Dental laboratories press softened polymer into steel flasks, then leave the load on while it sets. The same benches also stake, rivet and fit bushes. One person needs a hand-operated screw press for the bench that reaches full force without strain and holds it with nobody at the grips. It must also go on pressing as soft work gives way.

The press works indoors. Plaster and polymer dust is always about, so the drive must be covered and must take fresh lubricant without being taken apart. It bolts to benches that are already drilled. Operators will sometimes pull as hard as they can on one grip.

| Need | Target or limit |
|---|---|
| Yearly volume | 2,000 |
| Pressing force | 10 kN, held 5 minutes with hands off |
| Follow-up on yielding work | at least 0.9 kN over the first 12 mm of give |
| Ram travel usable at full force | at least 90 mm |
| Work, pressed at its middle and fully supported | 110 mm wide, 130 mm deep, 230 mm high |
| Hand force at 10 kN | at most 150 N in all |
| Full travel by hand | at most 60 s |
| One-hand pull of 250 N on one grip, anywhere in the travel | no lasting damage |
| Height at any moment in use | at most 750 mm |
| Circle swept by the grips | at most 600 mm |
| Footprint | within a 320 mm circle |
| Mass | at most 30 kg |
| Bench fixing | three M8 bolts, equally spaced on a 260 mm circle |

---

## What 10 kN and a hard pull mean

Two load cases size the press. The working case is 10 kN between ram and table. The second is 250 N on one grip. With a Tr22x3 screw (pitch diameter 20.5 mm, friction 0.12), 10 kN needs 10,000 × 10.25 × 0.172 = 17.6 N m. At a grip radius of 170 mm, 250 N gives 42.5 N m, so about 24 kN, or 32 kN where good grease brings the friction down to 0.08. Nothing in a plain screw press limits this, so the drive has to survive it.

The work adds a third demand. At 10 kN a 28 mm steel column 423 mm long stretches about 0.016 mm, so a rigid press loses its load as soon as the polymer moves. Something must follow the work.

## Frame, drive and follow-up

| Choice | Alternative | Why it loses |
|---|---|---|
| Two columns in line with the ram | C-frame, open on three sides | Half the work's depth plus half a 50 mm upright is a 90 mm lever, so 900 N m. A 50 × 40 mm iron upright 230 mm high then tilts 0.0045 rad, or 0.6 mm across 130 mm of work |
| Turning nut, keyed ram | Screw turning in a fixed nut | The greased thread comes out of the head into the dust, and its end turns on the work |
| Whole head floats on springs round the columns | The same springs under the ram | Their 66 mm comes out of 261 mm of daylight and leaves 195, against 230 needed |
| 3 mm lead | 5 mm lead | It holds only above a friction of 0.079, about what good grease gives. The 3 mm lead holds from 0.045 |

The columns stand 160 mm apart, which leaves 132 mm clear. Ram and columns stand 28 mm behind the middle of a 235 mm table, so most of the table lies in front, where work is loaded. Each column carries 5 kN. Its weakest section is the 13 mm relief of the M16 foot, at 5,000 / 133 = 38 MPa.

The base bends between the columns: 5 kN × 80 mm = 400 N m. A solid beam 70 mm wide and 34 mm high runs under them and sees 30 MPa on its own. Beside it, inside a solid rim, the underside is hollowed 20 mm deep, with a cross rib.

## A head that gives 16 mm, then stops hard

The head rests on steps in the columns. Two springs (wire 5.5, mean diameter 38.5, 5.5 active coils) have a rate of 81,500 × 5.5⁴ / (8 × 38.5³ × 5.5) = 29.7 N/mm. They are 84 mm long free and 66 fitted, so each holds the head down with 535 N. When the ram meets the work, further turns lift the head. After 16 mm each spring gives 1,010 N at 50 mm long, and the head meets the sleeves of the spring caps. From there the frame is rigid and the force climbs to 10 kN, while the coils stay at 1,010 N each.

Left bare, the coils would stand in a gap that closes from 40 to 24 mm, on any finger in it. So a steel tube is pressed into each spring pocket of the crosshead. It reaches 4 mm over the cap at rest and 20 mm with the head lifted, and clears it by 0.5 mm all round.

The head is guided at two levels: in the crosshead on the 24 mm column tops, and in the guide frame's sleeves on the 28 mm shanks. These guides span about 165 mm.

## From the grips to the ram

Hub, spindle and bronze nut turn together at a constant height in the head. A 51106 thrust bearing takes the upward push. Its static rating is about 40 kN, which covers the 32 kN of a hard pull at a friction of 0.08. The hub's weight rests on the neck bush's flange, with 0.3 mm of end float.

The ram, its stop collar and its screw are one piece 332 mm long. The weakest section is the 18 mm thread relief: 10,000 / 254 = 39 MPa. The collar runs between nut and ram bush, which gives 120 mm of travel. It is 34 mm wide, so at the lower stop it presses the bush's flange onto the frame over 292 mm². A hard pull of 32 kN makes 110 MPa there, and the bronze yields at about 140. A 30 mm collar would have 91 mm² and make 350 MPa. At least 25 mm of thread stays engaged, so the nut's flanks bear 12 MPa. The thread is left-handed, so a clockwise turn presses.

An 8 mm key in a groove at the back stops the ram from turning. At 10 kN its flank, 30 × 5.2 mm, bears about 15 MPa.

For 25 N m, an allowance above the calculated torque, 150 N needs a grip radius of 167 mm. The swept circle allows up to 276 with a 48 mm ball, but a longer arm also strengthens a hard pull. At 246 mm, 250 N gives 61.5 N m and, at a friction of 0.08, 61.5 / (0.01025 × 0.130) = 46 kN, above the bearing's rating. I take 170.

## Materials and processes at 2,000 a year

| Piece | Material | Process and what it asks |
|---|---|---|
| Base | cast iron | sand-cast, turned, drilled; drafted pockets, paint masked off the table |
| Crosshead | ductile iron | sand-cast, milled, bored; draft and fillets, bearing seat and column bores from one side |
| Guide frame | ductile iron GJS-600 | sand-cast with cores, parted through the bores' axes; milled |
| Columns | steel C45 | turned, ground, chromed; thread reliefs and lead-ins |
| Ram | 42CrMo4 | turned, groove milled, tip hardened, ground; undercut below the collar |
| Spokes, tie rods | 42CrMo4 | turned, chromed |
| Spindle, hub | steel C45 | turned, milled, drilled |
| Spring caps | 11SMnPb30 | turned, tapped, blackened |
| Spring guards | steel E235 | cut from 50 × 2 mm precision tube, turned outside to the press fit, ends chamfered, blackened |
| Nut, both bushes | bronze CuSn12 | turned; bush bores cut 0.04 wide, since pressing closes them |
| Ram key | bronze CuAl10 | milled; round ends to match its slot |
| Springs | spring steel | coiled, ends closed and ground |
| Ball knobs | bakelite on brass inserts | moulded round the insert, whose waist anchors it |

Sand casting suits three shapes with bosses, ribs and barrels at this volume. The other turned parts come from bar.

Bought: thrust bearing, grease nipple, dowel pins, dog-point screws, cap screws, nuts and washers.

## Building the head before it meets the columns

1. Bolt the columns to the base, with nuts and washers recessed underneath.
2. Press the neck bush and the spring guards into the crosshead and fit the nipple.
3. Screw and dowel the nut to the spindle, add the bearing, and pass them up into the crosshead.
4. Fit the hub. Three dog-point screws clamp the spindle, and their dogs carry the torque.
5. Run the ram into the nut from below.
6. Screw in the tie rods. Fit the guide frame with its bush, then nuts, key and key screw.
7. Lower the head onto the columns. Tighten column and tie nuts once it slides freely.
8. Add springs, caps, spokes and knobs.

## Verdicts and weak spots

| Target | Verdict |
|---|---|
| 2,000 a year | Not shown yet: the processes suit it, but machining times and foundry capacity have to be worked out |
| 10 kN | To be tested on a load cell; the sections worked above stay at or below 39 MPa |
| Held 5 minutes, hands off | To be tested; the lead angle is 2.7° |
| 0.9 kN over 12 mm | Met by calculation: 2 × 29.7 × (34 − 12) = 1.3 kN |
| 90 mm at full force | Met: 120 − 16 = 104 mm |
| Work 110 × 130 × 230 mm | Met: 132 mm between columns, 261 mm under ram and tie rods; the table reaches 75 mm behind the ram at the work's corners |
| 150 N hand force | Met: 104 N calculated, 147 N at 25 N m |
| 60 s travel | To be tested: 40 turns, about 40 s at one turn a second |
| 250 N on one grip | To be tested, at the lower stop too: at a friction of 0.08 the pull makes 42.5 / (0.01025 × 0.130) = 32 kN, below the thrust bearing's 40 kN |
| 750 mm height | Met: 647 at rest, 663 with the head lifted |
| 600 mm swept circle | Met: 388 |
| 320 mm footprint | Met: 280 |
| 30 kg | To be weighed: design figure 25 kg, estimate from the pieces 27 kg |
| Bench bolts | Met: three 9 mm holes on 260 |
| Dust cover, lubrication | Screw and bearing are covered from above, but for the 3 mm oil hole on top of the hub. It needs a plug against falling dust, which isn't in the model yet. A nipple feeds bearing and neck bush, and a hole in the hub lets oil onto the screw. To be tested in dust |

Trade-offs I accept, and points that stay open:

- **Low work needs a packing block.** The ram stops 141 mm above the table, or 157 with the springs closed.
- **Force drops when work yields.** It falls from 10 kN to about 2 kN, then follows the springs.
- **Nothing limits the force.** Two hands at full strength overload the press. At the 32 kN of one hard pull the base beam alone sees 95 MPa. A second such pull doubles both, and passes the bearing's rating. The instructions therefore keep the second hand off the grips under load. They can't prevent it, so this is open: either a torque limiter goes between hub and spindle, or the buyer must say that instructions are enough.
- **The lower stop is the worst place for a hard pull.** Each M8 tie rod then sees 16,000 / 36.6 = 437 MPa. The frame's fillets beside the tie nuts are estimated close to yield. Their stress at 32 kN has to be worked out before release, and the 12 mm plate made thicker if they would yield.
- **The key groove comes out below the frame.** It can carry dust up to the key. A wiper shaped to ram and groove must be added under the frame, and the groove cut on to the ram's lower end, or its end would strike the wiper near the top of the travel. The model has neither.
- **Fine dust still settles round the springs.** It falls through the 0.5 mm gap between guard and cap. From there it can reach the crosshead's guide bores, so the dust test has to include the head's lift and return.

design.py (build123d, millimetres) builds the pieces and their assembly, and ends with product, the parts list, where each made piece names the folder of its shop programs. Its other words: bodies: what moves as one, the first standing still; joins: how the copies of a body hold; joints: a tree, each at 0 in the pose drawn; holds_by: the pair that keeps a setting, or hand, or load; stops: copies that meet at the end of a range; couples: gears, screws, belts and cables; springs: their two ends; order: each copy with the way it comes from, and how far; show: about six seconds of the product at work; stands: false if it is held, hung or bolted down; mounted: what a wall, door or bench holds; yearly: how many are made in a year; spec: the ratings, loads, sizes and flows of such a product; turn: leaves its place by turning; lead: screwed in along its way.

FILE: design.py
"""Two-column hand screw press: 10 kN, 120 mm stroke, spring-loaded head."""
from math import asin, cos, radians, sin, tan

from build123d import *


DRAFT, BLEND, EDGE = 1.5, 3, 0.5
SLIDE_PLAY, RUN_PLAY, SEAT_PLAY, PRESS_FIT = 0.1, 0.06, 0.03, 0.06
PITCH = {4: 0.7, 6: 1, 8: 1.25, 10: 1.5, 12: 1.25, 16: 2, 20: 2.5}  # ISO 261, coarse but for M12
TAP_DRILL = {4: 3.3, 6: 5, 8: 6.8, 10: 8.5, 12: 10.8, 20: 17.5}

# Base; the table's face is masked in painting and stays bright
BASE_D, RIM_H, TABLE_D, TABLE_Z = 280, 22, 235, 34
BASE_OFFSET = 28  # columns and ram stand behind the table's middle
BOLT_CIRCLE, BOLT_HOLE = 260, 9  # three M8 bench bolts, ISO 273
CENTRE_HOLE, CENTRE_DEPTH = 6, 10  # centres the work
HOLLOW_D, HOLLOW_H, BEAM_W, RIB_W, BASE_STOCK = 210, 20, 70, 14, 3  # ribbed underside
RECESS_D, RECESS_H = 38, 21  # for the column nuts

# Columns
COLUMN_X, COLUMN_D = 80, 28
FOOT_D, FOOT_H, FOOT_THREAD, FOOT_THREAD_L = 20, 11.5, 16, 21.5
GUIDE_D, CAP_THREAD, CAP_THREAD_L, LEAD_IN = 24, 20, 30, 1.5
COLUMN_HEX = (10, 10.2, 10, 13)  # holds the column against its nut: flats, pilot, depth, pilot's depth

# Crosshead, heights from its underside
HEAD_Z, HEAD_H, HEAD_MID_R, HEAD_END_R, BOSS_H, BOSS_R = 457, 32, 36, 29, 40, 27
NECK_D, NECK_STEP, NECK_TOP_D, NECK_H = 57, 79, 54, 102
GUSSET_T, GUSSET_TOP, GUSSET_TOE = 9, (26, 77), (55, 38)
POCKET_D, POCKET_FLOOR = 48, 14
SPIGOT_D, SPIGOT_H, CHAMBER_D = 52, 3, 48
NIPPLE_THREAD, NIPPLE_L, NIPPLE_AT = 6, 5.5, 75  # greases the gap between thrust bearing and neck bush, at the back

# Guide frame, heights from its underside
FRAME_Z, PLATE_H, PLATE_MID_R, PLATE_END_R, BARREL_D, SLEEVE_D = 305, 12, 34, 24, 58, 38
FRAME_H = HEAD_Z - FRAME_Z
BARREL_BORE, FLOOR_H, FLOOR_D, FLOOR_STOCK = 44, 45, 38, 2
SLEEVE_BORE, SLEEVE_GUIDE, SLEEVE_MOUTH = 29.5, 40, 30  # the sleeves bear on the columns at their lower ends
TIE_X, TIE_D, TIE_HOLE = 38, 8, 8.5  # two rods tie the frame to the crosshead
TIE_THREAD_L, TIE_OUT = 14, 10  # studs, driven into the crosshead to their threads' run-out
TIE_TAP = (17, 21)  # a tapped hole is (thread, drill depth)
TIE_L = TIE_OUT + FRAME_H + TIE_THREAD_L

# Springs and caps
CAP_D, CAP_Z, CAP_H, CAP_ROUND = 45, HEAD_Z + 80, 28, 2
SPRING_D, SPRING_WIRE, SPRING_COILS, SPRING_FREE = 44, 5.5, 5.5, 84  # 535 N each as fitted
LIFT, STOP_D, CAP_TAP = 16, 32, (35, 43)  # the head meets the caps' sleeves before the coils close
SPRING_Z = HEAD_Z + POCKET_FLOOR
SPRING_L, STOP_Z = CAP_Z - SPRING_Z, SPRING_Z + LIFT
GUARD_BORE, GUARD_L = 46, SPRING_L + 4  # tubes in the crosshead's pockets keep fingers off the coils; the caps dip into them

# Bronze bushes: bore, seat, length under the flange, flange diameter
RAM_D, SPINDLE_D = 22, 30
RAM_BUSH, NECK_BUSH, BUSH_FLANGE_H = (RAM_D, 28, FLOOR_H, 34), (SPINDLE_D, 36, 25, 44), 3
BUSH_CLOSE = 0.04  # the bores are cut wider, since they close when pressed in

# Ram, in one piece with its screw: ISO 2904 Tr22x3, left-handed so that a clockwise turn presses
RAM_Z, STROKE, RAISE = 253, 120, 42  # it stands RAISE below its highest place, which is 261 above the table
LEAD, FLANK, THREAD_DEPTH, THREAD_ROOT = 3, 15, 1.75, 1.05  # locks itself at a friction of 0.045 or more
NUT_BORE = RAM_D - LEAD
COLLAR_D, COLLAR_H, RELIEF_D, RELIEF_L = 34, 6, 18, 6  # the collar ends the stroke both ways; it covers the ram bush's flange
UNDERCUT_D, UNDERCUT_W = 21, 3  # run-out for the grinding wheel
RAM_L = FRAME_Z + FLOOR_H + BUSH_FLANGE_H + STROKE - RAISE - RAM_Z

# A bronze key keeps the ram from turning; it enters from the back, through a window in the ram bush
KEY_W, KEY_L, KEY_AT, KEY_TIP, KEY_BACK = 8, 38, 23, 5, 28  # 15 MPa on its flank at 10 kN
KEY_SCREW, KEY_SCREW_Y, KEY_HOLE, KEY_TAP = 4, 22, 4.5, (10, 12.5)
WINDOW_W, WINDOW_L = KEY_W + 1, KEY_L + 1
GROOVE_FLOOR, GROOVE_L = KEY_TIP - EDGE, STROKE + KEY_L + 2
GROOVE_AT = FRAME_Z + KEY_AT - RAM_Z - RAISE + STROKE / 2

# Drive nut, spindle and ISO 104 thrust bearing 51106
NUT_D, NUT_H, NUT_SPIGOT_D, NUT_SPIGOT_H = 45, 28, 28, 3
NUT_SCREW, NUT_SCREW_R, NUT_SCREWS, NUT_HOLE, NUT_RECESS = 4, 17.5, 2, 4.5, (8, 4.5)
PIN_D, PIN_L, PIN_FIT = 5, 14, 0.02  # two ISO 8734 pins, tight in the flange, drive the nut; they end 2 under the bearing
DOWEL_R, DOWEL_HOLE, DOWEL_DEPTH = 18, 5.1, 8
SPINDLE_L, SPINDLE_BORE, FLANGE_H, JOURNAL_H = 86, 23, 8, 6
GREASE_W, GREASE_L, GREASE_AT, GREASE_FLOOR = 3, 34, 38, 14.2  # this groove leads grease up the neck bush to its flange
BEARING_D, BEARING_H, RACE_H, SEAT_H = 47, 11, 3.3, 4
NUT_Z = RAM_Z + RAM_L + COLLAR_H + RAISE
SCREW_L = COLLAR_H + STROKE + NUT_H
SPINDLE_Z = NUT_Z + NUT_H
BEARING_Z = SPINDLE_Z + FLANGE_H
SEAT_AT = BEARING_Z + BEARING_H - HEAD_Z

# Capstan, heights from the hub's underside
HUB_Z, HUB_ANGLE = HEAD_Z + 99, -23
SKIRT_D, SKIRT_H, HUB_D, HUB_H, HUB_FLAT = 60, 45, 70, 75, 30.1
CROWN_D, CROWN_H, CROWN_ROUND, OIL_HOLE = 40, 4, 2, 3
SKIRT_BORE, HUB_SEAT_DEPTH, HUB_BORE, HUB_BORE_DEPTH = 56, 38, 24, 73
END_FLOAT = 0.3  # fixed by the places of the dogs' holes
SKIRT_DEPTH = HEAD_Z + NECK_H + BUSH_FLANGE_H + END_FLOAT - HUB_Z
HUB_SCREW, HUB_SCREW_L, HUB_SCREW_AT, HUB_SCREW_HEAD = 6, 16, 14, (8, 3.1)  # DIN 922
DOG_D, DOG_L, DOG_HOLE = 4.5, 3, 4.6  # the screws' shoulders clamp the spindle; their dogs turn it and hold it up
SPOKE_AT, SPOKE_RISE, SPOKE_D, GRIP_R = 60, 2.5, 16, 170  # short enough for the bearing to bear a hard pull
SPOKE_SEAT_R, ROOT_THREAD, ROOT_L = 23, 12, 11  # the full shank sits in a bored socket, which takes the bending
SPOKE_HEX = (5, 5.1, 6, 8)  # to tighten the spoke by
KNOB_D, KNOB_FLAT = 48, 22.5
KNOB_THREAD, KNOB_THREAD_L, INSERT_D, INSERT_L, INSERT_TAP = 10, 15, 14, 28, (18, 22)
WAIST_D, WAIST_AT, WAIST_W = 12, 12, 4  # anchors the insert
SPOKE_L, SOCKET_L = GRIP_R - KNOB_FLAT - SPOKE_SEAT_R, HUB_D / 2 - SPOKE_SEAT_R

UP = (Align.CENTER, Align.CENTER, Align.MIN)
DOWN = (Align.CENTER, Align.CENTER, Align.MAX)
FLIP = Rot(180, 0, 0)
COLUMNS = [(-COLUMN_X, 0), (COLUMN_X, 0)]
TIES = [(-TIE_X, 0), (TIE_X, 0)]
DOWELS = [(0, -DOWEL_R), (0, DOWEL_R)]
THIRDS, BACK = (0, 120, 240), 90
BOLTS = [p.position for p in PolarLocations(BOLT_CIRCLE / 2, 3, start_angle=-90)]


def turned(points, blends=()):
    """A solid of revolution about z from (radius, z) corners; blends: (corner number, radius)."""
    with BuildPart() as body:
        with BuildSketch(Plane.XZ) as section:
            Polygon(*points, align=None)
            for corner, radius in blends:
                fillet(section.vertices().sort_by_distance((*points[corner], 0))[0], radius)
        revolve()
    return body.part


def ring(bore, d, z0, z1):
    return turned([(bore / 2, z0), (d / 2, z0), (d / 2, z1), (bore / 2, z1)])


def point(d):
    """The length of a 118 degree drill's point."""
    return d / 2 * tan(radians(31))


def drilled(d, depth):
    """The room of a blind hole, from z = 0 upward."""
    return turned([(0, 0), (d / 2, 0), (d / 2, depth), (0, depth + point(d))])


def tapped(d, thread, depth):
    """The room of a blind tapped hole, from z = 0 upward."""
    core = TAP_DRILL[d]
    return turned([(0, 0), (d / 2, 0), (d / 2, thread), (core / 2, thread), (core / 2, depth), (0, depth + point(core))])


def hex_socket(flats, pilot, depth, pilot_depth):
    """The room of a broached socket, from z = 0 downward."""
    with BuildPart() as room:
        with BuildSketch():
            RegularPolygon(flats / 2, 6, major_radius=False)
        extrude(amount=-depth)
        add(FLIP * drilled(pilot, pilot_depth))
    return room.part


def radial_slot(angle, length, width, z, r0, r1):
    """An upright slot's shape, with round ends and its middle at z, from r0 to r1 off the ram's axis."""
    with BuildPart() as slot:
        with BuildSketch(radial(angle, r0, z)):
            SlotOverall(length, width)
        extrude(amount=r1 - r0)
    return slot.part


def stud(d, length, z, way):
    """Corners of a threaded end with relief and chamfer, from its shoulder at z along way, 1 or -1."""
    r, deep, relief = d / 2, 0.75 * PITCH[d], 2 * PITCH[d]
    corners = [(r - deep, 0), (r - deep, relief), (r, relief), (r, length - deep), (r - deep, length), (0, length)]
    return [(x, z + way * h) for x, h in corners][::way]


def thread_turn(root_r, way):
    """One left-handed turn of the trapezoidal groove; it opens outward (1) or inward (-1) from its root."""
    deep = THREAD_DEPTH + 0.5
    mouth_r, root, mouth = root_r + way * deep, THREAD_ROOT / 2, THREAD_ROOT / 2 + deep * tan(radians(FLANK))
    with BuildPart() as turn:
        with BuildSketch(Plane.XZ):
            Polygon((root_r, -root), (mouth_r, -mouth), (mouth_r, mouth), (root_r, root), align=None)
        sweep(path=Edge.make_helix(LEAD, LEAD, root_r, lefthand=True), is_frenet=True)
    return turn.part


def lozenge(mid_r, end_r):
    """The outline of both plates: a circle at the ram, one at each column, and their tangents."""
    slope = asin((mid_r - end_r) / COLUMN_X)
    x0, y0, x1, y1 = mid_r * sin(slope), mid_r * cos(slope), COLUMN_X + end_r * sin(slope), end_r * cos(slope)
    with BuildSketch() as outline:
        Polygon((x1, y1), (x0, y0), (-x0, y0), (-x1, y1), (-x1, -y1), (-x0, -y0), (x0, -y0), (x1, -y1))
        Circle(mid_r)
        with Locations(*COLUMNS):
            Circle(end_r)
    return outline.sketch


def radial(angle, r, z, rise=0):
    """A place at distance r from the ram's axis, its z pointing outward."""
    return Pos(0, 0, z) * Rot(0, 0, angle) * Rot(0, 90 - rise, 0) * Pos(0, 0, r)


def base_hollows():
    """Four drafted pockets between the rim, a beam under the columns and a cross rib."""
    with BuildPart() as hollows:
        with BuildSketch(Plane.XY.offset(-BASE_STOCK)) as plan:
            Circle(HOLLOW_D / 2)
            with Locations((0, BASE_OFFSET)):
                Rectangle(BASE_D, BEAM_W, mode=Mode.SUBTRACT)
            Rectangle(RIB_W, BASE_D, mode=Mode.SUBTRACT)
            fillet(plan.vertices(), 8)
        extrude(amount=HOLLOW_H + BASE_STOCK, taper=2 * DRAFT)
        fillet(hollows.edges().group_by(Axis.Z)[-1], 5)
    return hollows.part


def base_outline():
    rim, table = BASE_D / 2, TABLE_D / 2
    return [(0, 0), (rim - EDGE, 0), (rim, EDGE), (rim, RIM_H - EDGE), (rim - EDGE, RIM_H), (table, RIM_H),
            (table, TABLE_Z - EDGE), (table - EDGE, TABLE_Z), (0, TABLE_Z)]


def make_base():
    with BuildPart() as base:
        add(turned(base_outline()))
        add(base_hollows(), mode=Mode.SUBTRACT)
        with Locations(*BOLTS):
            Hole(BOLT_HOLE / 2)
        with Locations(Pos(0, BASE_OFFSET, TABLE_Z) * FLIP):
            add(drilled(CENTRE_HOLE, CENTRE_DEPTH), mode=Mode.SUBTRACT)
        with Locations(*[(x, BASE_OFFSET) for x, _ in COLUMNS]):
            Hole(FOOT_D / 2)
            Cylinder(RECESS_D / 2, RECESS_H, align=UP, mode=Mode.SUBTRACT)
    return base.part


def column_outline(stock=0):
    """The foot and the top that guides the crosshead have lead-ins; stock stands on the shank."""
    r, foot, guide = (COLUMN_D - SLIDE_PLAY) / 2, (FOOT_D - RUN_PLAY) / 2, (GUIDE_D - SLIDE_PLAY) / 2
    step, top = HEAD_Z - TABLE_Z, STOP_Z - TABLE_Z
    shaft = [(foot - EDGE, -FOOT_H), (foot, LEAD_IN - FOOT_H), (foot, 0), (r + stock, 0), (r + stock, step),
             (guide, step), (guide, top - LEAD_IN), (guide - EDGE, top)]
    return [*stud(FOOT_THREAD, FOOT_THREAD_L, -FOOT_H, -1), *shaft, *stud(CAP_THREAD, CAP_THREAD_L, top, 1)]


def make_column():
    """Stands on the table at z = 0; the head rests on its upper step."""
    with BuildPart() as column:
        add(turned(column_outline()))
        with Locations((0, 0, STOP_Z - TABLE_Z + CAP_THREAD_L)):
            add(hex_socket(*COLUMN_HEX), mode=Mode.SUBTRACT)
    return column.part


def crosshead_casting(stock=0):
    """The crosshead's outside, drafted from its underside; stock stands on the neck."""
    neck, upper, root, slope = NECK_D / 2, NECK_TOP_D / 2, HEAD_H - 2, tan(radians(1))
    with BuildPart() as top:
        Box(4 * COLUMN_X, 2 * COLUMN_X, HEAD_H, align=UP)
        with Locations(*COLUMNS):
            add(turned([(0, 0), (BOSS_R + 12, 0), (BOSS_R + 12, HEAD_H), (BOSS_R + 6, HEAD_H), (BOSS_R, BOSS_H), (0, BOSS_H)], [(3, 2 * BLEND), (4, BLEND)]))
    with BuildPart() as gussets:
        with BuildSketch(Plane.XY.offset(root)):
            Rectangle(2 * COLUMN_X, GUSSET_T)
        extrude(amount=NECK_STEP - root, taper=1)
        with BuildSketch(Plane.XZ):
            Polygon((0, root), (GUSSET_TOE[0], root), GUSSET_TOE, GUSSET_TOP, (0, GUSSET_TOP[1]), align=None)
            mirror(about=Plane.YZ)
        extrude(amount=GUSSET_T, both=True, mode=Mode.INTERSECT)
        fillet(gussets.edges().filter_by(lambda e: BOSS_H < e.center().Z < GUSSET_TOP[1] - 1), 2)
    with BuildPart() as casting:
        extrude(lozenge(HEAD_MID_R, HEAD_END_R), BOSS_H + 1, taper=DRAFT)
        add(top.part, mode=Mode.INTERSECT)
        sides = casting.faces().filter_by(lambda f: f.bounding_box().size.Z > HEAD_H - 1)
        fillet(sides.edges().filter_by(lambda e: e.center().Z > HEAD_H - 1), 2)
        add([turned([(0, root), (neck, root), (neck - (NECK_STEP - root) * slope, NECK_STEP), (0, NECK_STEP)]), gussets.part])
        fillet(casting.edges(Select.NEW), BLEND)
        with Locations((0, 0, NECK_STEP)):
            Cone(upper, upper - (NECK_H - NECK_STEP + stock) * slope, NECK_H - NECK_STEP + stock, align=UP)
    return casting.part


def make_crosshead():
    with BuildPart() as head:
        add(crosshead_casting())
        for d, depth in ((SPIGOT_D, SPIGOT_H + EDGE), (CHAMBER_D, SEAT_AT - SEAT_H), (BEARING_D, SEAT_AT), (NECK_BUSH[1], NECK_H)):
            Cylinder(d / 2, depth, align=UP, mode=Mode.SUBTRACT)
        with Locations(*COLUMNS), Locations((0, 0, BOSS_H)):
            CounterBoreHole(GUIDE_D / 2, POCKET_D / 2, BOSS_H - POCKET_FLOOR)
        with Locations(*TIES):
            add(tapped(TIE_D, *TIE_TAP), mode=Mode.SUBTRACT)
        with Locations(radial(BACK, 0, NIPPLE_AT)):
            Cylinder(NIPPLE_THREAD / 2, NECK_D, align=UP, mode=Mode.SUBTRACT)
    return head.part


def frame_casting():
    """Lower plate, barrel and sleeves, parted through their axes; the plate's top is drafted to both sides."""
    fall = COLUMN_X * tan(radians(1))
    with BuildPart() as casting:
        extrude(lozenge(PLATE_MID_R, PLATE_END_R), 2 * PLATE_H)
        with BuildSketch(Plane.YZ):
            Polygon((-COLUMN_X, 0), (COLUMN_X, 0), (COLUMN_X, PLATE_H - fall), (0, PLATE_H), (-COLUMN_X, PLATE_H - fall), align=None)
        extrude(amount=2 * COLUMN_X, both=True, mode=Mode.INTERSECT)
        fillet(casting.edges().filter_by(lambda e: e.center().Z > PLATE_H - 1 and abs(e.center().Y) > 1), 1.5)
        for d, places in ((BARREL_D, [(0, 0)]), (SLEEVE_D, COLUMNS)):
            with Locations(*places):
                Cylinder(d / 2, FRAME_H, align=UP)
            fillet(casting.edges(Select.NEW), BLEND)
    return casting.part


def make_guide_frame():
    with BuildPart() as frame:
        add(frame_casting())
        with Locations((0, 0, FRAME_H)):
            Cylinder((SPIGOT_D - SLIDE_PLAY) / 2, SPIGOT_H, align=UP)
        chamfer(frame.edges().group_by(Axis.Z)[-1], EDGE)
        for d, z in ((BARREL_BORE, FLOOR_H + FLOOR_STOCK), (FLOOR_D, FLOOR_H), (RAM_BUSH[1], 0)):
            with Locations((0, 0, z)):
                Cylinder(d / 2, 2 * FRAME_H, align=UP, mode=Mode.SUBTRACT)
        with Locations(*COLUMNS), Locations((0, 0, FRAME_H)):
            CounterBoreHole(COLUMN_D / 2, SLEEVE_BORE / 2, FRAME_H - SLEEVE_GUIDE)
        with Locations(*COLUMNS), Locations(FLIP):
            CounterSinkHole(COLUMN_D / 2, SLEEVE_MOUTH / 2, SLEEVE_GUIDE, counter_sink_angle=90)
        with Locations(*TIES):
            Hole(TIE_HOLE / 2)
        add(radial_slot(BACK, KEY_L, KEY_W, KEY_AT, 0, BARREL_D), mode=Mode.SUBTRACT)
        with Locations((0, KEY_SCREW_Y)):
            Cylinder(KEY_HOLE / 2, KEY_AT, align=UP, mode=Mode.SUBTRACT)
    return frame.part


def make_bush(bore, seat, length, flange):
    """The flange bears on z = 0."""
    r, out = (bore + BUSH_CLOSE) / 2, (seat + PRESS_FIT) / 2
    return turned([(r, -length), (out - EDGE, -length), (out, 1.5 - length), (out, 0), (flange / 2, 0), (flange / 2, BUSH_FLANGE_H), (r, BUSH_FLANGE_H)])


def make_ram_bush():
    with BuildPart() as bush:
        add(make_bush(*RAM_BUSH))
        add(radial_slot(BACK, WINDOW_L, WINDOW_W, KEY_AT - FLOOR_H, 0, RAM_D), mode=Mode.SUBTRACT)
    return bush.part


def make_neck_bush():
    return make_bush(*NECK_BUSH)


def make_ram():
    """The pressing face is z = 0; above the plain ram, with the key's groove at its back, stand the stop collar and the screw."""
    r, neck, collar, root, crest = (RAM_D - RUN_PLAY) / 2, UNDERCUT_D / 2, COLLAR_D / 2, RELIEF_D / 2, RAM_D / 2
    under, seat, top = RAM_L - UNDERCUT_W, RAM_L + COLLAR_H, RAM_L + SCREW_L
    with BuildPart() as ram:
        add(turned([(0, 0), (r - 1, 0), (r, 1), (r, under), (neck, under), (neck, RAM_L), (collar, RAM_L), (collar, seat), (root, seat),
                    (root, seat + RELIEF_L), (crest, seat + RELIEF_L), (crest, top - crest + root), (root, top), (0, top)]))
        add(radial_slot(BACK, GROOVE_L, KEY_W, GROOVE_AT, GROOVE_FLOOR, RAM_D), mode=Mode.SUBTRACT)
        fillet(ram.edges(Select.LAST).group_by(Axis.Y)[0], EDGE)
        with Locations(*[(0, 0, z) for z in range(seat + LEAD, top + LEAD, LEAD)]):
            add(thread_turn(crest - THREAD_DEPTH, 1), mode=Mode.SUBTRACT)
    return ram.part


def make_drive_nut():
    """Bronze, Tr22x3 left-handed; its grooves lie half a lead from the screw's."""
    r, spigot, top = NUT_BORE / 2, (NUT_SPIGOT_D - RUN_PLAY) / 2, NUT_H + NUT_SPIGOT_H
    turn = Rot(0, 0, 180 - HUB_ANGLE) * thread_turn(r + THREAD_DEPTH, -1)
    with BuildPart() as nut:
        add(turned([(r, 0), (NUT_D / 2, 0), (NUT_D / 2, NUT_H), (spigot, NUT_H), (spigot, top), (r, top)]))
        with Locations(*[(0, 0, z) for z in range(-2 * LEAD, top + LEAD, LEAD)]):
            add(turn, mode=Mode.SUBTRACT)
        with Locations(FLIP), PolarLocations(NUT_SCREW_R, NUT_SCREWS):
            CounterBoreHole(NUT_HOLE / 2, NUT_RECESS[0] / 2, NUT_RECESS[1])
        with Locations(*[Pos(x, y, NUT_H) * FLIP for x, y in DOWELS]):
            add(drilled(DOWEL_HOLE, DOWEL_DEPTH), mode=Mode.SUBTRACT)
    return nut.part


def make_spindle():
    """Hollow, so that the screw draws back into it."""
    r, bore, recess, seat = (SPINDLE_D - RUN_PLAY) / 2, SPINDLE_BORE / 2, NUT_SPIGOT_D / 2, FLANGE_H + JOURNAL_H
    with BuildPart() as spindle:
        add(turned([(recess, 0), (NUT_D / 2, 0), (NUT_D / 2, FLANGE_H), (SPINDLE_D / 2, FLANGE_H), (SPINDLE_D / 2, seat), (r, seat), (r, SPINDLE_L - 1),
                    (r - 1, SPINDLE_L), (bore, SPINDLE_L), (bore, NUT_SPIGOT_H + EDGE), (recess, NUT_SPIGOT_H + EDGE)]))
        with PolarLocations(NUT_SCREW_R, NUT_SCREWS):
            Hole(NUT_SCREW / 2)
        with Locations(*DOWELS):
            Hole((PIN_D - PIN_FIT) / 2)
        with Locations(*[radial(a, 0, HUB_Z + HUB_SCREW_AT - SPINDLE_Z) for a in THIRDS]):
            Cylinder(DOG_HOLE / 2, SPINDLE_D, align=UP, mode=Mode.SUBTRACT)
        add(radial_slot(180, GREASE_L, GREASE_W, GREASE_AT, GREASE_FLOOR, SPINDLE_D), mode=Mode.SUBTRACT)
    return spindle.part


def make_hub():
    skirt, head, crown, top = SKIRT_D / 2, HUB_D / 2, CROWN_D / 2, HUB_H + CROWN_H
    with BuildPart() as hub:
        add(turned([(0, 0), (skirt - EDGE, 0), (skirt, EDGE), (skirt, SKIRT_H), (head, SKIRT_H), (head, HUB_H - EDGE), (head - EDGE, HUB_H),
                    (crown, HUB_H), (crown, top), (0, top)], [(8, CROWN_ROUND)]))
        with Locations(*[radial(a + 60, HUB_FLAT, HUB_H) for a in THIRDS]):
            Box(2 * HUB_H, HUB_D, HUB_D, align=UP, mode=Mode.SUBTRACT)
        for d, depth in ((SKIRT_BORE, SKIRT_DEPTH), (SPINDLE_D, HUB_SEAT_DEPTH), (HUB_BORE, HUB_BORE_DEPTH), (OIL_HOLE, top)):
            Cylinder(d / 2, depth, align=UP, mode=Mode.SUBTRACT)
        with Locations(*[radial(a, SPOKE_SEAT_R, SPOKE_AT, SPOKE_RISE) for a in THIRDS]):
            Cylinder(SPOKE_D / 2, head, align=UP, mode=Mode.SUBTRACT)
            Cylinder(ROOT_THREAD / 2, SPOKE_SEAT_R - HUB_BORE / 3, align=DOWN, mode=Mode.SUBTRACT)
        with Locations(*[radial(a, 0, HUB_SCREW_AT) for a in THIRDS]):
            Cylinder(HUB_SCREW / 2, head, align=UP, mode=Mode.SUBTRACT)
    return hub.part


def make_spoke():
    """Its shoulder meets the socket's floor at z = 0."""
    r, fit = SPOKE_D / 2, (SPOKE_D - SEAT_PLAY) / 2
    shank = [(fit - EDGE, 0), (fit, EDGE), (fit, SOCKET_L + 1), (r, SOCKET_L + 2), (r, SPOKE_L)]
    with BuildPart() as spoke:
        add(turned([*stud(ROOT_THREAD, ROOT_L, 0, -1), *shank, *stud(KNOB_THREAD, KNOB_THREAD_L, SPOKE_L, 1)]))
        with Locations((0, 0, SPOKE_L + KNOB_THREAD_L)):
            add(hex_socket(*SPOKE_HEX), mode=Mode.SUBTRACT)
    return spoke.part


def insert_outside():
    r, waist = INSERT_D / 2, WAIST_D / 2
    return turned([(0, 0), (r, 0), (r, WAIST_AT), (waist, WAIST_AT), (waist, WAIST_AT + WAIST_W), (r, WAIST_AT + WAIST_W), (r, INSERT_L), (0, INSERT_L)])


def make_knob_insert():
    with BuildPart() as insert:
        add(insert_outside())
        add(tapped(KNOB_THREAD, *INSERT_TAP), mode=Mode.SUBTRACT)
    return insert.part


def make_knob():
    """A ball moulded over its insert; the flat that meets the spoke is z = 0."""
    with BuildPart() as knob:
        with Locations((0, 0, KNOB_FLAT)):
            Sphere(KNOB_D / 2)
        split(bisect_by=Plane.XY)
        add(insert_outside(), mode=Mode.SUBTRACT)
    return knob.part


def make_spring_cap():
    """Screwed home on the column at z = 0; its sleeve centres the spring and stops the head."""
    r, sleeve, under = CAP_D / 2, STOP_D / 2, CAP_Z - STOP_Z
    with BuildPart() as cap:
        add(turned([(0, 0), (sleeve - 1, 0), (sleeve, 1), (sleeve, under), (r - EDGE, under), (r, under + EDGE), (r, under + CAP_H), (0, under + CAP_H)], [(6, CAP_ROUND)]))
        add(tapped(CAP_THREAD, *CAP_TAP), mode=Mode.SUBTRACT)
    return cap.part


def make_spring_guard():
    """Pressed into the crosshead's pocket, down to its floor at z = 0."""
    r, out = GUARD_BORE / 2, (POCKET_D + PRESS_FIT) / 2
    return turned([(r, 0), (out - EDGE, 0), (out, EDGE), (out, GUARD_L - EDGE), (out - EDGE, GUARD_L), (r, GUARD_L)])


def make_tie_rod():
    with BuildPart() as rod:
        Cylinder(TIE_D / 2, TIE_L, align=UP)
        chamfer(rod.edges().filter_by(GeomType.CIRCLE), 1)
    return rod.part


def make_ram_key():
    """In its place in the guide frame; its screw draws it down onto the slot's lower end."""
    with BuildPart() as key:
        add(radial_slot(BACK, KEY_L - RUN_PLAY, KEY_W - RUN_PLAY, KEY_AT - RUN_PLAY / 2, KEY_TIP, KEY_BACK))
        with Locations((0, KEY_SCREW_Y, KEY_AT - KEY_L / 2)):
            add(tapped(KEY_SCREW, *KEY_TAP), mode=Mode.SUBTRACT)
    return key.part


def make_spring():
    return ring(SPRING_D - 2 * SPRING_WIRE, SPRING_D, 0, SPRING_L)


def cap_screw(d, length, head, socket):
    """ISO 4762."""
    with BuildPart() as screw:
        Cylinder(d / 2, length, align=DOWN)
        Cylinder(head / 2, d, align=UP)
        with BuildSketch(Plane.XY.offset(d)):
            RegularPolygon(socket / 2, 6, major_radius=False)
        extrude(amount=-0.55 * d, mode=Mode.SUBTRACT)
    return screw.part


def dog_screw():
    """DIN 922, slotted; its shoulder is z = 0."""
    head, height = HUB_SCREW_HEAD
    top = HUB_SCREW_L + height
    with BuildPart() as screw:
        add(turned([(0, -DOG_L), (DOG_D / 2, -DOG_L), (DOG_D / 2, 0), (HUB_SCREW / 2, 0), (HUB_SCREW / 2, HUB_SCREW_L),
                    (head / 2, HUB_SCREW_L), (head / 2, top), (0, top)], [(6, EDGE)]))
        with Locations((0, 0, top)):
            Box(head + 1, 1, height / 2, align=DOWN, mode=Mode.SUBTRACT)
    return screw.part


def grease_nipple():
    """DIN 71412 A; its taper thread points to -z."""
    with BuildPart() as nipple:
        with BuildSketch():
            RegularPolygon(3.5, 6, major_radius=False)
        extrude(amount=3)
        add(turned([(0, -NIPPLE_L), (NIPPLE_THREAD / 2, -NIPPLE_L), (NIPPLE_THREAD / 2, 3), (2.2, 5.5), (3.25, 7), (3.25, 8), (2, 10), (0, 10)]))
    return nipple.part


def hex_nut(d, flats, height):
    """ISO 4032."""
    with BuildPart() as nut:
        with BuildSketch():
            RegularPolygon(flats / 2, 6, major_radius=False)
            Circle(d / 2, mode=Mode.SUBTRACT)
        extrude(amount=height)
    return nut.part


if __name__ == "__main__":
    column, spring, cap, guard, tie_rod = make_column(), make_spring(), make_spring_cap(), make_spring_guard(), make_tie_rod()
    spoke, knob, insert = make_spoke(), make_knob(), make_knob_insert()
    nut_screw, hub_screw = cap_screw(NUT_SCREW, 30, 7, 3), dog_screw()
    pin = Cylinder(PIN_D / 2, PIN_L, align=UP)
    m8_nut, m8_washer, m16_nut, m16_washer = hex_nut(8, 13, 6.8), ring(8.4, 16, 0, 1.6), hex_nut(16, 24, 14.8), ring(17, 30, 0, 3)
    shaft_race = ring(SPINDLE_D, BEARING_D, 0, RACE_H) + ring(SPINDLE_D + 2, BEARING_D - 2, RACE_H, BEARING_H - RACE_H)
    housing_race = ring(SPINDLE_D + 2, BEARING_D, BEARING_H - RACE_H, BEARING_H)
    capstan = Rot(0, 0, HUB_ANGLE)
    spokes = [radial(HUB_ANGLE + a, SPOKE_SEAT_R, HUB_Z + SPOKE_AT, SPOKE_RISE) for a in THIRDS]
    hub_screws = [radial(HUB_ANGLE + a, (SPINDLE_D - RUN_PLAY) / 2, HUB_Z + HUB_SCREW_AT) for a in THIRDS]
    nut_screws = [Pos(0, 0, NUT_Z + NUT_RECESS[1]) * capstan * p * FLIP for p in PolarLocations(NUT_SCREW_R, NUT_SCREWS)]
    assembly = Compound(children=[
        Pos(0, -BASE_OFFSET, 0) * make_base(),  # Base-1
        *[Pos(x, y, TABLE_Z) * column for x, y in COLUMNS],  # Column
        *[Pos(x, y, RECESS_H) * FLIP * m16_washer for x, y in COLUMNS],  # Column washer
        *[Pos(x, y, RECESS_H - 3) * FLIP * m16_nut for x, y in COLUMNS],  # Column nut
        *[Pos(x, y, SPRING_Z) * spring for x, y in COLUMNS],  # Spring
        *[Pos(x, y, STOP_Z) * cap for x, y in COLUMNS],  # Spring cap
        *[Pos(x, y, SPRING_Z) * guard for x, y in COLUMNS],  # Spring guard
        Pos(0, 0, HEAD_Z) * make_crosshead(),  # Crosshead-1
        Pos(0, 0, HEAD_Z + NECK_H) * make_neck_bush(),  # Neck bush-1
        radial(BACK, NECK_D / 2, HEAD_Z + NIPPLE_AT) * grease_nipple(),  # Grease nipple-1
        Pos(0, 0, FRAME_Z) * make_guide_frame(),  # Guide frame-1
        Pos(0, 0, FRAME_Z + FLOOR_H) * make_ram_bush(),  # Ram bush-1
        *[Pos(x, y, FRAME_Z - TIE_OUT) * tie_rod for x, y in TIES],  # Tie rod
        *[Pos(x, y, FRAME_Z) * FLIP * m8_washer for x, y in TIES],  # Tie washer
        *[Pos(x, y, FRAME_Z - 1.6) * FLIP * m8_nut for x, y in TIES],  # Tie nut
        Pos(0, 0, FRAME_Z) * make_ram_key(),  # Ram key-1
        Pos(0, KEY_SCREW_Y, FRAME_Z) * FLIP * cap_screw(KEY_SCREW, 12, 7, 3),  # Key screw-1
        Pos(0, 0, RAM_Z) * make_ram(),  # Ram-1
        Pos(0, 0, NUT_Z) * capstan * make_drive_nut(),  # Drive nut-1
        *[place * nut_screw for place in nut_screws],  # Nut screw
        *[capstan * Pos(x, y, SPINDLE_Z - DOWEL_DEPTH) * pin for x, y in DOWELS],  # Nut pin
        Pos(0, 0, SPINDLE_Z) * capstan * make_spindle(),  # Spindle-1
        Pos(0, 0, BEARING_Z) * shaft_race,  # Thrust bearing shaft ring-1
        Pos(0, 0, BEARING_Z) * housing_race,  # Thrust bearing housing ring-1
        Pos(0, 0, HUB_Z) * capstan * make_hub(),  # Hub-1
        *[place * hub_screw for place in hub_screws],  # Hub screw
        *[place * spoke for place in spokes],  # Spoke
        *[place * Pos(0, 0, SPOKE_L) * insert for place in spokes],  # Knob insert
        *[place * Pos(0, 0, SPOKE_L) * knob for place in spokes],  # Knob
    ])


def copies(name, count):
    return [f"{name}-{n + 1}" for n in range(count)]


def thread(male, d, start, end, place=Pos()):
    """A planned thread along z of a place in the piece."""
    return {"male": male, "d": d, "pitch": PITCH[d], "from": (place * Pos(0, 0, start)).position, "to": (place * Pos(0, 0, end)).position}


def made(folder, material, finish, *threads):
    return {"folder": folder, "material": material, "finish": finish, "threads": threads}


GREY, BLACK, STEEL, BRONZE = "#6f7486 paint", "blackened steel", "steel C45", "bronze CuSn12"
TOUGH = "alloy steel 42CrMo4"
BEARING = {"bought": "thrust ball bearing 51106, 30 x 47 x 11", "material": "bearing steel 100Cr6", "finish": "steel"}
ABOVE, BELOW, BEHIND = [0, 0, 1], [0, 0, -1], [0, 1, 0]
OUTWARD = [radial(HUB_ANGLE + a, 1, 0).position for a in THIRDS]
ALONG_SPOKE = [radial(HUB_ANGLE + a, 1, 0, SPOKE_RISE).position for a in THIRDS]
TURNS_DOWN, TURNS_UP = -360 * (STROKE - RAISE) / LEAD, 360 * RAISE / LEAD
CAP_AT = STOP_Z - TABLE_Z

product = {
    "name": "Two-column hand screw press, 10 kN",
    "yearly": 2000,
    "pieces": {
        "Base": made("base", "cast iron", GREY),  # the table's face is bare and bright
        "Column": made("column", STEEL, "chrome", thread(True, FOOT_THREAD, -FOOT_H, -FOOT_H - FOOT_THREAD_L), thread(True, CAP_THREAD, CAP_AT, CAP_AT + CAP_THREAD_L)),
        "Crosshead": made("crosshead", "ductile iron", GREY, *[thread(False, TIE_D, 0, TIE_TAP[0], Pos(x, y)) for x, y in TIES]),
        "Guide frame": made("guide_frame", "ductile iron GJS-600", GREY),  # its plate bears the lower stop's thrust
        "Tie rod": made("tie_rod", TOUGH, "chrome", thread(True, TIE_D, 0, TIE_THREAD_L), thread(True, TIE_D, TIE_L - TIE_THREAD_L, TIE_L)),
        "Spring": made("spring", "spring steel", "chrome"),
        "Spring cap": made("spring_cap", "free-cutting steel 11SMnPb30", BLACK, thread(False, CAP_THREAD, 0, CAP_TAP[0])),
        "Spring guard": made("spring_guard", "steel E235", BLACK),
        "Neck bush": made("neck_bush", BRONZE, "bronze"),
        "Ram bush": made("ram_bush", BRONZE, "bronze"),
        "Ram": made("ram", TOUGH, "polished steel"),
        "Ram key": made("ram_key", "bronze CuAl10", "bronze"),
        "Drive nut": made("drive_nut", BRONZE, "bronze"),
        "Spindle": made("spindle", STEEL, "steel"),
        "Hub": made("hub", STEEL, BLACK, *[thread(False, ROOT_THREAD, HUB_BORE / 2, SPOKE_SEAT_R, radial(a, 0, SPOKE_AT, SPOKE_RISE)) for a in THIRDS]),
        "Spoke": made("spoke", TOUGH, "chrome", thread(True, ROOT_THREAD, -ROOT_L, 0), thread(True, KNOB_THREAD, SPOKE_L, SPOKE_L + KNOB_THREAD_L)),
        "Knob insert": made("knob_insert", "brass C360", "brass", thread(False, KNOB_THREAD, 0, INSERT_TAP[0])),
        "Knob": made("knob", "bakelite", "black plastic"),
        "Thrust bearing shaft ring": BEARING,
        "Thrust bearing housing ring": BEARING,
        "Nut pin": {"bought": f"hardened dowel pin ISO 8734 {PIN_D}x{PIN_L}", "material": "bearing steel 100Cr6", "finish": "steel"},
        "Grease nipple": {"bought": f"grease nipple DIN 71412 A M{NIPPLE_THREAD}", "material": "free-cutting steel 11SMnPb30", "finish": "zinc steel",
                          "threads": [thread(True, NIPPLE_THREAD, 0, -NIPPLE_L)]},
        "Column nut": {"bought": "ISO4032 M16"},
        "Column washer": {"bought": "ISO7089 M16"},
        "Tie nut": {"bought": "ISO4032 M8"},
        "Tie washer": {"bought": "ISO7089 M8"},
        "Nut screw": {"bought": "ISO4762 M4x30"},
        "Hub screw": {"bought": f"slotted dog-point screw DIN 922 M{HUB_SCREW}x{HUB_SCREW_L} 8.8", "material": "bolt steel 23MnB4", "finish": "steel",
                      "threads": [thread(True, HUB_SCREW, HUB_SCREW_L, 0)]},
        "Key screw": {"bought": "ISO4762 M4x12"},
    },
    "bodies": {
        "stand": ["Base-1"],
        "head": ["Crosshead-1", "Neck bush-1", "Grease nipple-1", "Guide frame-1", "Ram bush-1", "Ram key-1", "Key screw-1", "Thrust bearing housing ring-1",
                 *copies("Spring guard", 2), *copies("Tie rod", 2), *copies("Tie washer", 2), *copies("Tie nut", 2)],
        "capstan": ["Hub-1", "Spindle-1", "Drive nut-1", "Thrust bearing shaft ring-1", *copies("Nut screw", NUT_SCREWS), *copies("Nut pin", 2),
                    *copies("Hub screw", 3), *copies("Spoke", 3), *copies("Knob insert", 3), *copies("Knob", 3)],
        "ram": ["Ram-1"],
    },
    # Spokes, knobs, caps, tie rods, their nuts and all screws also take thread locker
    "joins": [["Neck bush-1", "Crosshead-1", "press"], ["Ram bush-1", "Guide frame-1", "press"],
              *[[guard, "Crosshead-1", "press"] for guard in copies("Spring guard", 2)],
              *[[pin, "Spindle-1", "press"] for pin in copies("Nut pin", 2)],
              *[[f"Knob-{n}", f"Knob insert-{n}", "overmould"] for n in (1, 2, 3)]],
    "joints": [
        {"name": "lift", "type": "slide", "on": "stand", "moves": "head", "at": [COLUMN_X, 0, HEAD_Z], "axis": ABOVE, "range": [0, LIFT],
         "holds_by": "load"},  # the work under the ram pushes the head up
        {"name": "turn", "type": "hinge", "on": "head", "moves": "capstan", "at": [0, 0, HEAD_Z + NECK_H], "axis": ABOVE, "range": [TURNS_DOWN, TURNS_UP],
         "holds_by": ["Ram-1", "Drive nut-1"]},  # no clamp: the thread locks itself, at a lead angle of 2.7 degrees
        {"name": "feed", "type": "slide", "on": "head", "moves": "ram", "at": [0, 0, FRAME_Z + FLOOR_H], "axis": ABOVE, "range": [RAISE - STROKE, RAISE]},
    ],
    "couples": [{"follows": "feed", "drive": "turn", "ratio": LEAD / 360, "left": True, "between": ["Ram-1", "Drive nut-1"]}],
    "stops": [
        {"joint": "lift", "at": 0, "between": ["Crosshead-1", "Column-1"]},
        {"joint": "lift", "at": LIFT, "between": ["Crosshead-1", "Spring cap-1"]},
        {"joint": "feed", "at": RAISE, "between": ["Ram-1", "Drive nut-1"]},
        {"joint": "feed", "at": RAISE - STROKE, "between": ["Ram-1", "Ram bush-1"]},
    ],
    "springs": [{"copy": f"Spring-{n + 1}", "from": ["head", [x, y, SPRING_Z]], "to": ["stand", [x, y, CAP_Z]]} for n, (x, y) in enumerate(COLUMNS)],
    "order": [
        {"put": ["Base-1"]},
        {"put": copies("Column", 2), "from": ABOVE, "travel": 40},
        {"put": copies("Column washer", 2), "from": BELOW, "travel": 30},
        {"put": copies("Column nut", 2), "from": BELOW, "travel": 30},
        {"group": "head", "steps": [
            {"put": ["Crosshead-1"]},
            {"put": ["Neck bush-1"], "from": ABOVE, "travel": 40},
            {"put": copies("Spring guard", 2), "from": ABOVE, "travel": 30},
            {"put": ["Grease nipple-1"], "from": BEHIND, "travel": 15},
            {"group": "drive", "steps": [
                {"put": ["Spindle-1"]},
                {"put": ["Drive nut-1"], "from": BELOW, "travel": 10},
                {"put": copies("Nut screw", NUT_SCREWS), "from": BELOW, "travel": 45},
                {"put": copies("Nut pin", 2), "from": ABOVE, "travel": 25},
                {"put": ["Thrust bearing shaft ring-1", "Thrust bearing housing ring-1"], "from": ABOVE, "travel": 95},
            ]},
            {"put": ["@drive"], "from": BELOW, "travel": 145},
            {"put": ["Hub-1"], "from": ABOVE, "travel": 45},
            *[{"put": [name], "from": way, "travel": 25} for name, way in zip(copies("Hub screw", 3), OUTWARD)],
            {"put": ["Ram-1"], "from": BELOW, "travel": 135, "lead": -LEAD, "at": [0, 0, NUT_Z]},
            {"put": copies("Tie rod", 2), "from": BELOW, "travel": 20},
            {"group": "guide", "steps": [{"put": ["Guide frame-1"]}, {"put": ["Ram bush-1"], "from": ABOVE, "travel": 160}]},
            {"put": ["@guide"], "from": BELOW, "travel": 210},
            {"put": copies("Tie washer", 2), "from": BELOW, "travel": 20},
            {"put": copies("Tie nut", 2), "from": BELOW, "travel": 20},
            {"put": ["Ram key-1"], "from": BEHIND, "travel": 35},
            {"put": ["Key screw-1"], "from": BELOW, "travel": 25},
        ]},
        {"put": ["@head"], "from": ABOVE, "travel": 260},  # column and tie nuts are drawn tight once the head slides freely
        {"put": copies("Spring", 2), "from": ABOVE, "travel": 75},
        {"put": copies("Spring cap", 2), "from": ABOVE, "travel": 60},
        *[step for n, way in enumerate(ALONG_SPOKE, 1) for step in (
            {"put": [f"Spoke-{n}"], "from": way, "travel": 30},
            # The ball is moulded round its insert, not pushed on
            {"group": f"ball {n}", "steps": [{"put": [f"Knob insert-{n}"]}, {"put": [f"Knob-{n}"], "from": way, "travel": 35}]},
            {"put": [f"@ball {n}"], "from": way, "travel": 25})],
    ],
    "show": [
        {"move": {"turn": TURNS_DOWN + 360 * LIFT / LEAD}, "seconds": 2.5},
        {"move": {"turn": TURNS_DOWN, "lift": LIFT}, "seconds": 1.5},
        {"move": {"turn": TURNS_DOWN + 360 * LIFT / LEAD, "lift": 0}, "seconds": 1},
        {"move": {"turn": 0}, "seconds": 2},
    ],
    "stands": False,
    "mounted": ["Base-1"],
    "spec": {
        "size": [None, None, 647],
        "grams": 25000,
        "mates": [["Base-1", f"PCD {BOLT_CIRCLE}"]],
        "work": [{"drive": "turn", "by": "arm", "out": "feed", "travel": STROKE, "newtons": 10000}],  # on hard work, LIFT of it closes the springs
        "loads": [{"on": "Ram-1", "newtons": 10000, "way": ABOVE, "at": [0, 0, RAM_Z]},
                  {"on": "Base-1", "newtons": 10000, "way": BELOW, "at": [0, 0, TABLE_Z]},
                  {"joint": "turn", "newton_metres": 25}],
    },
}
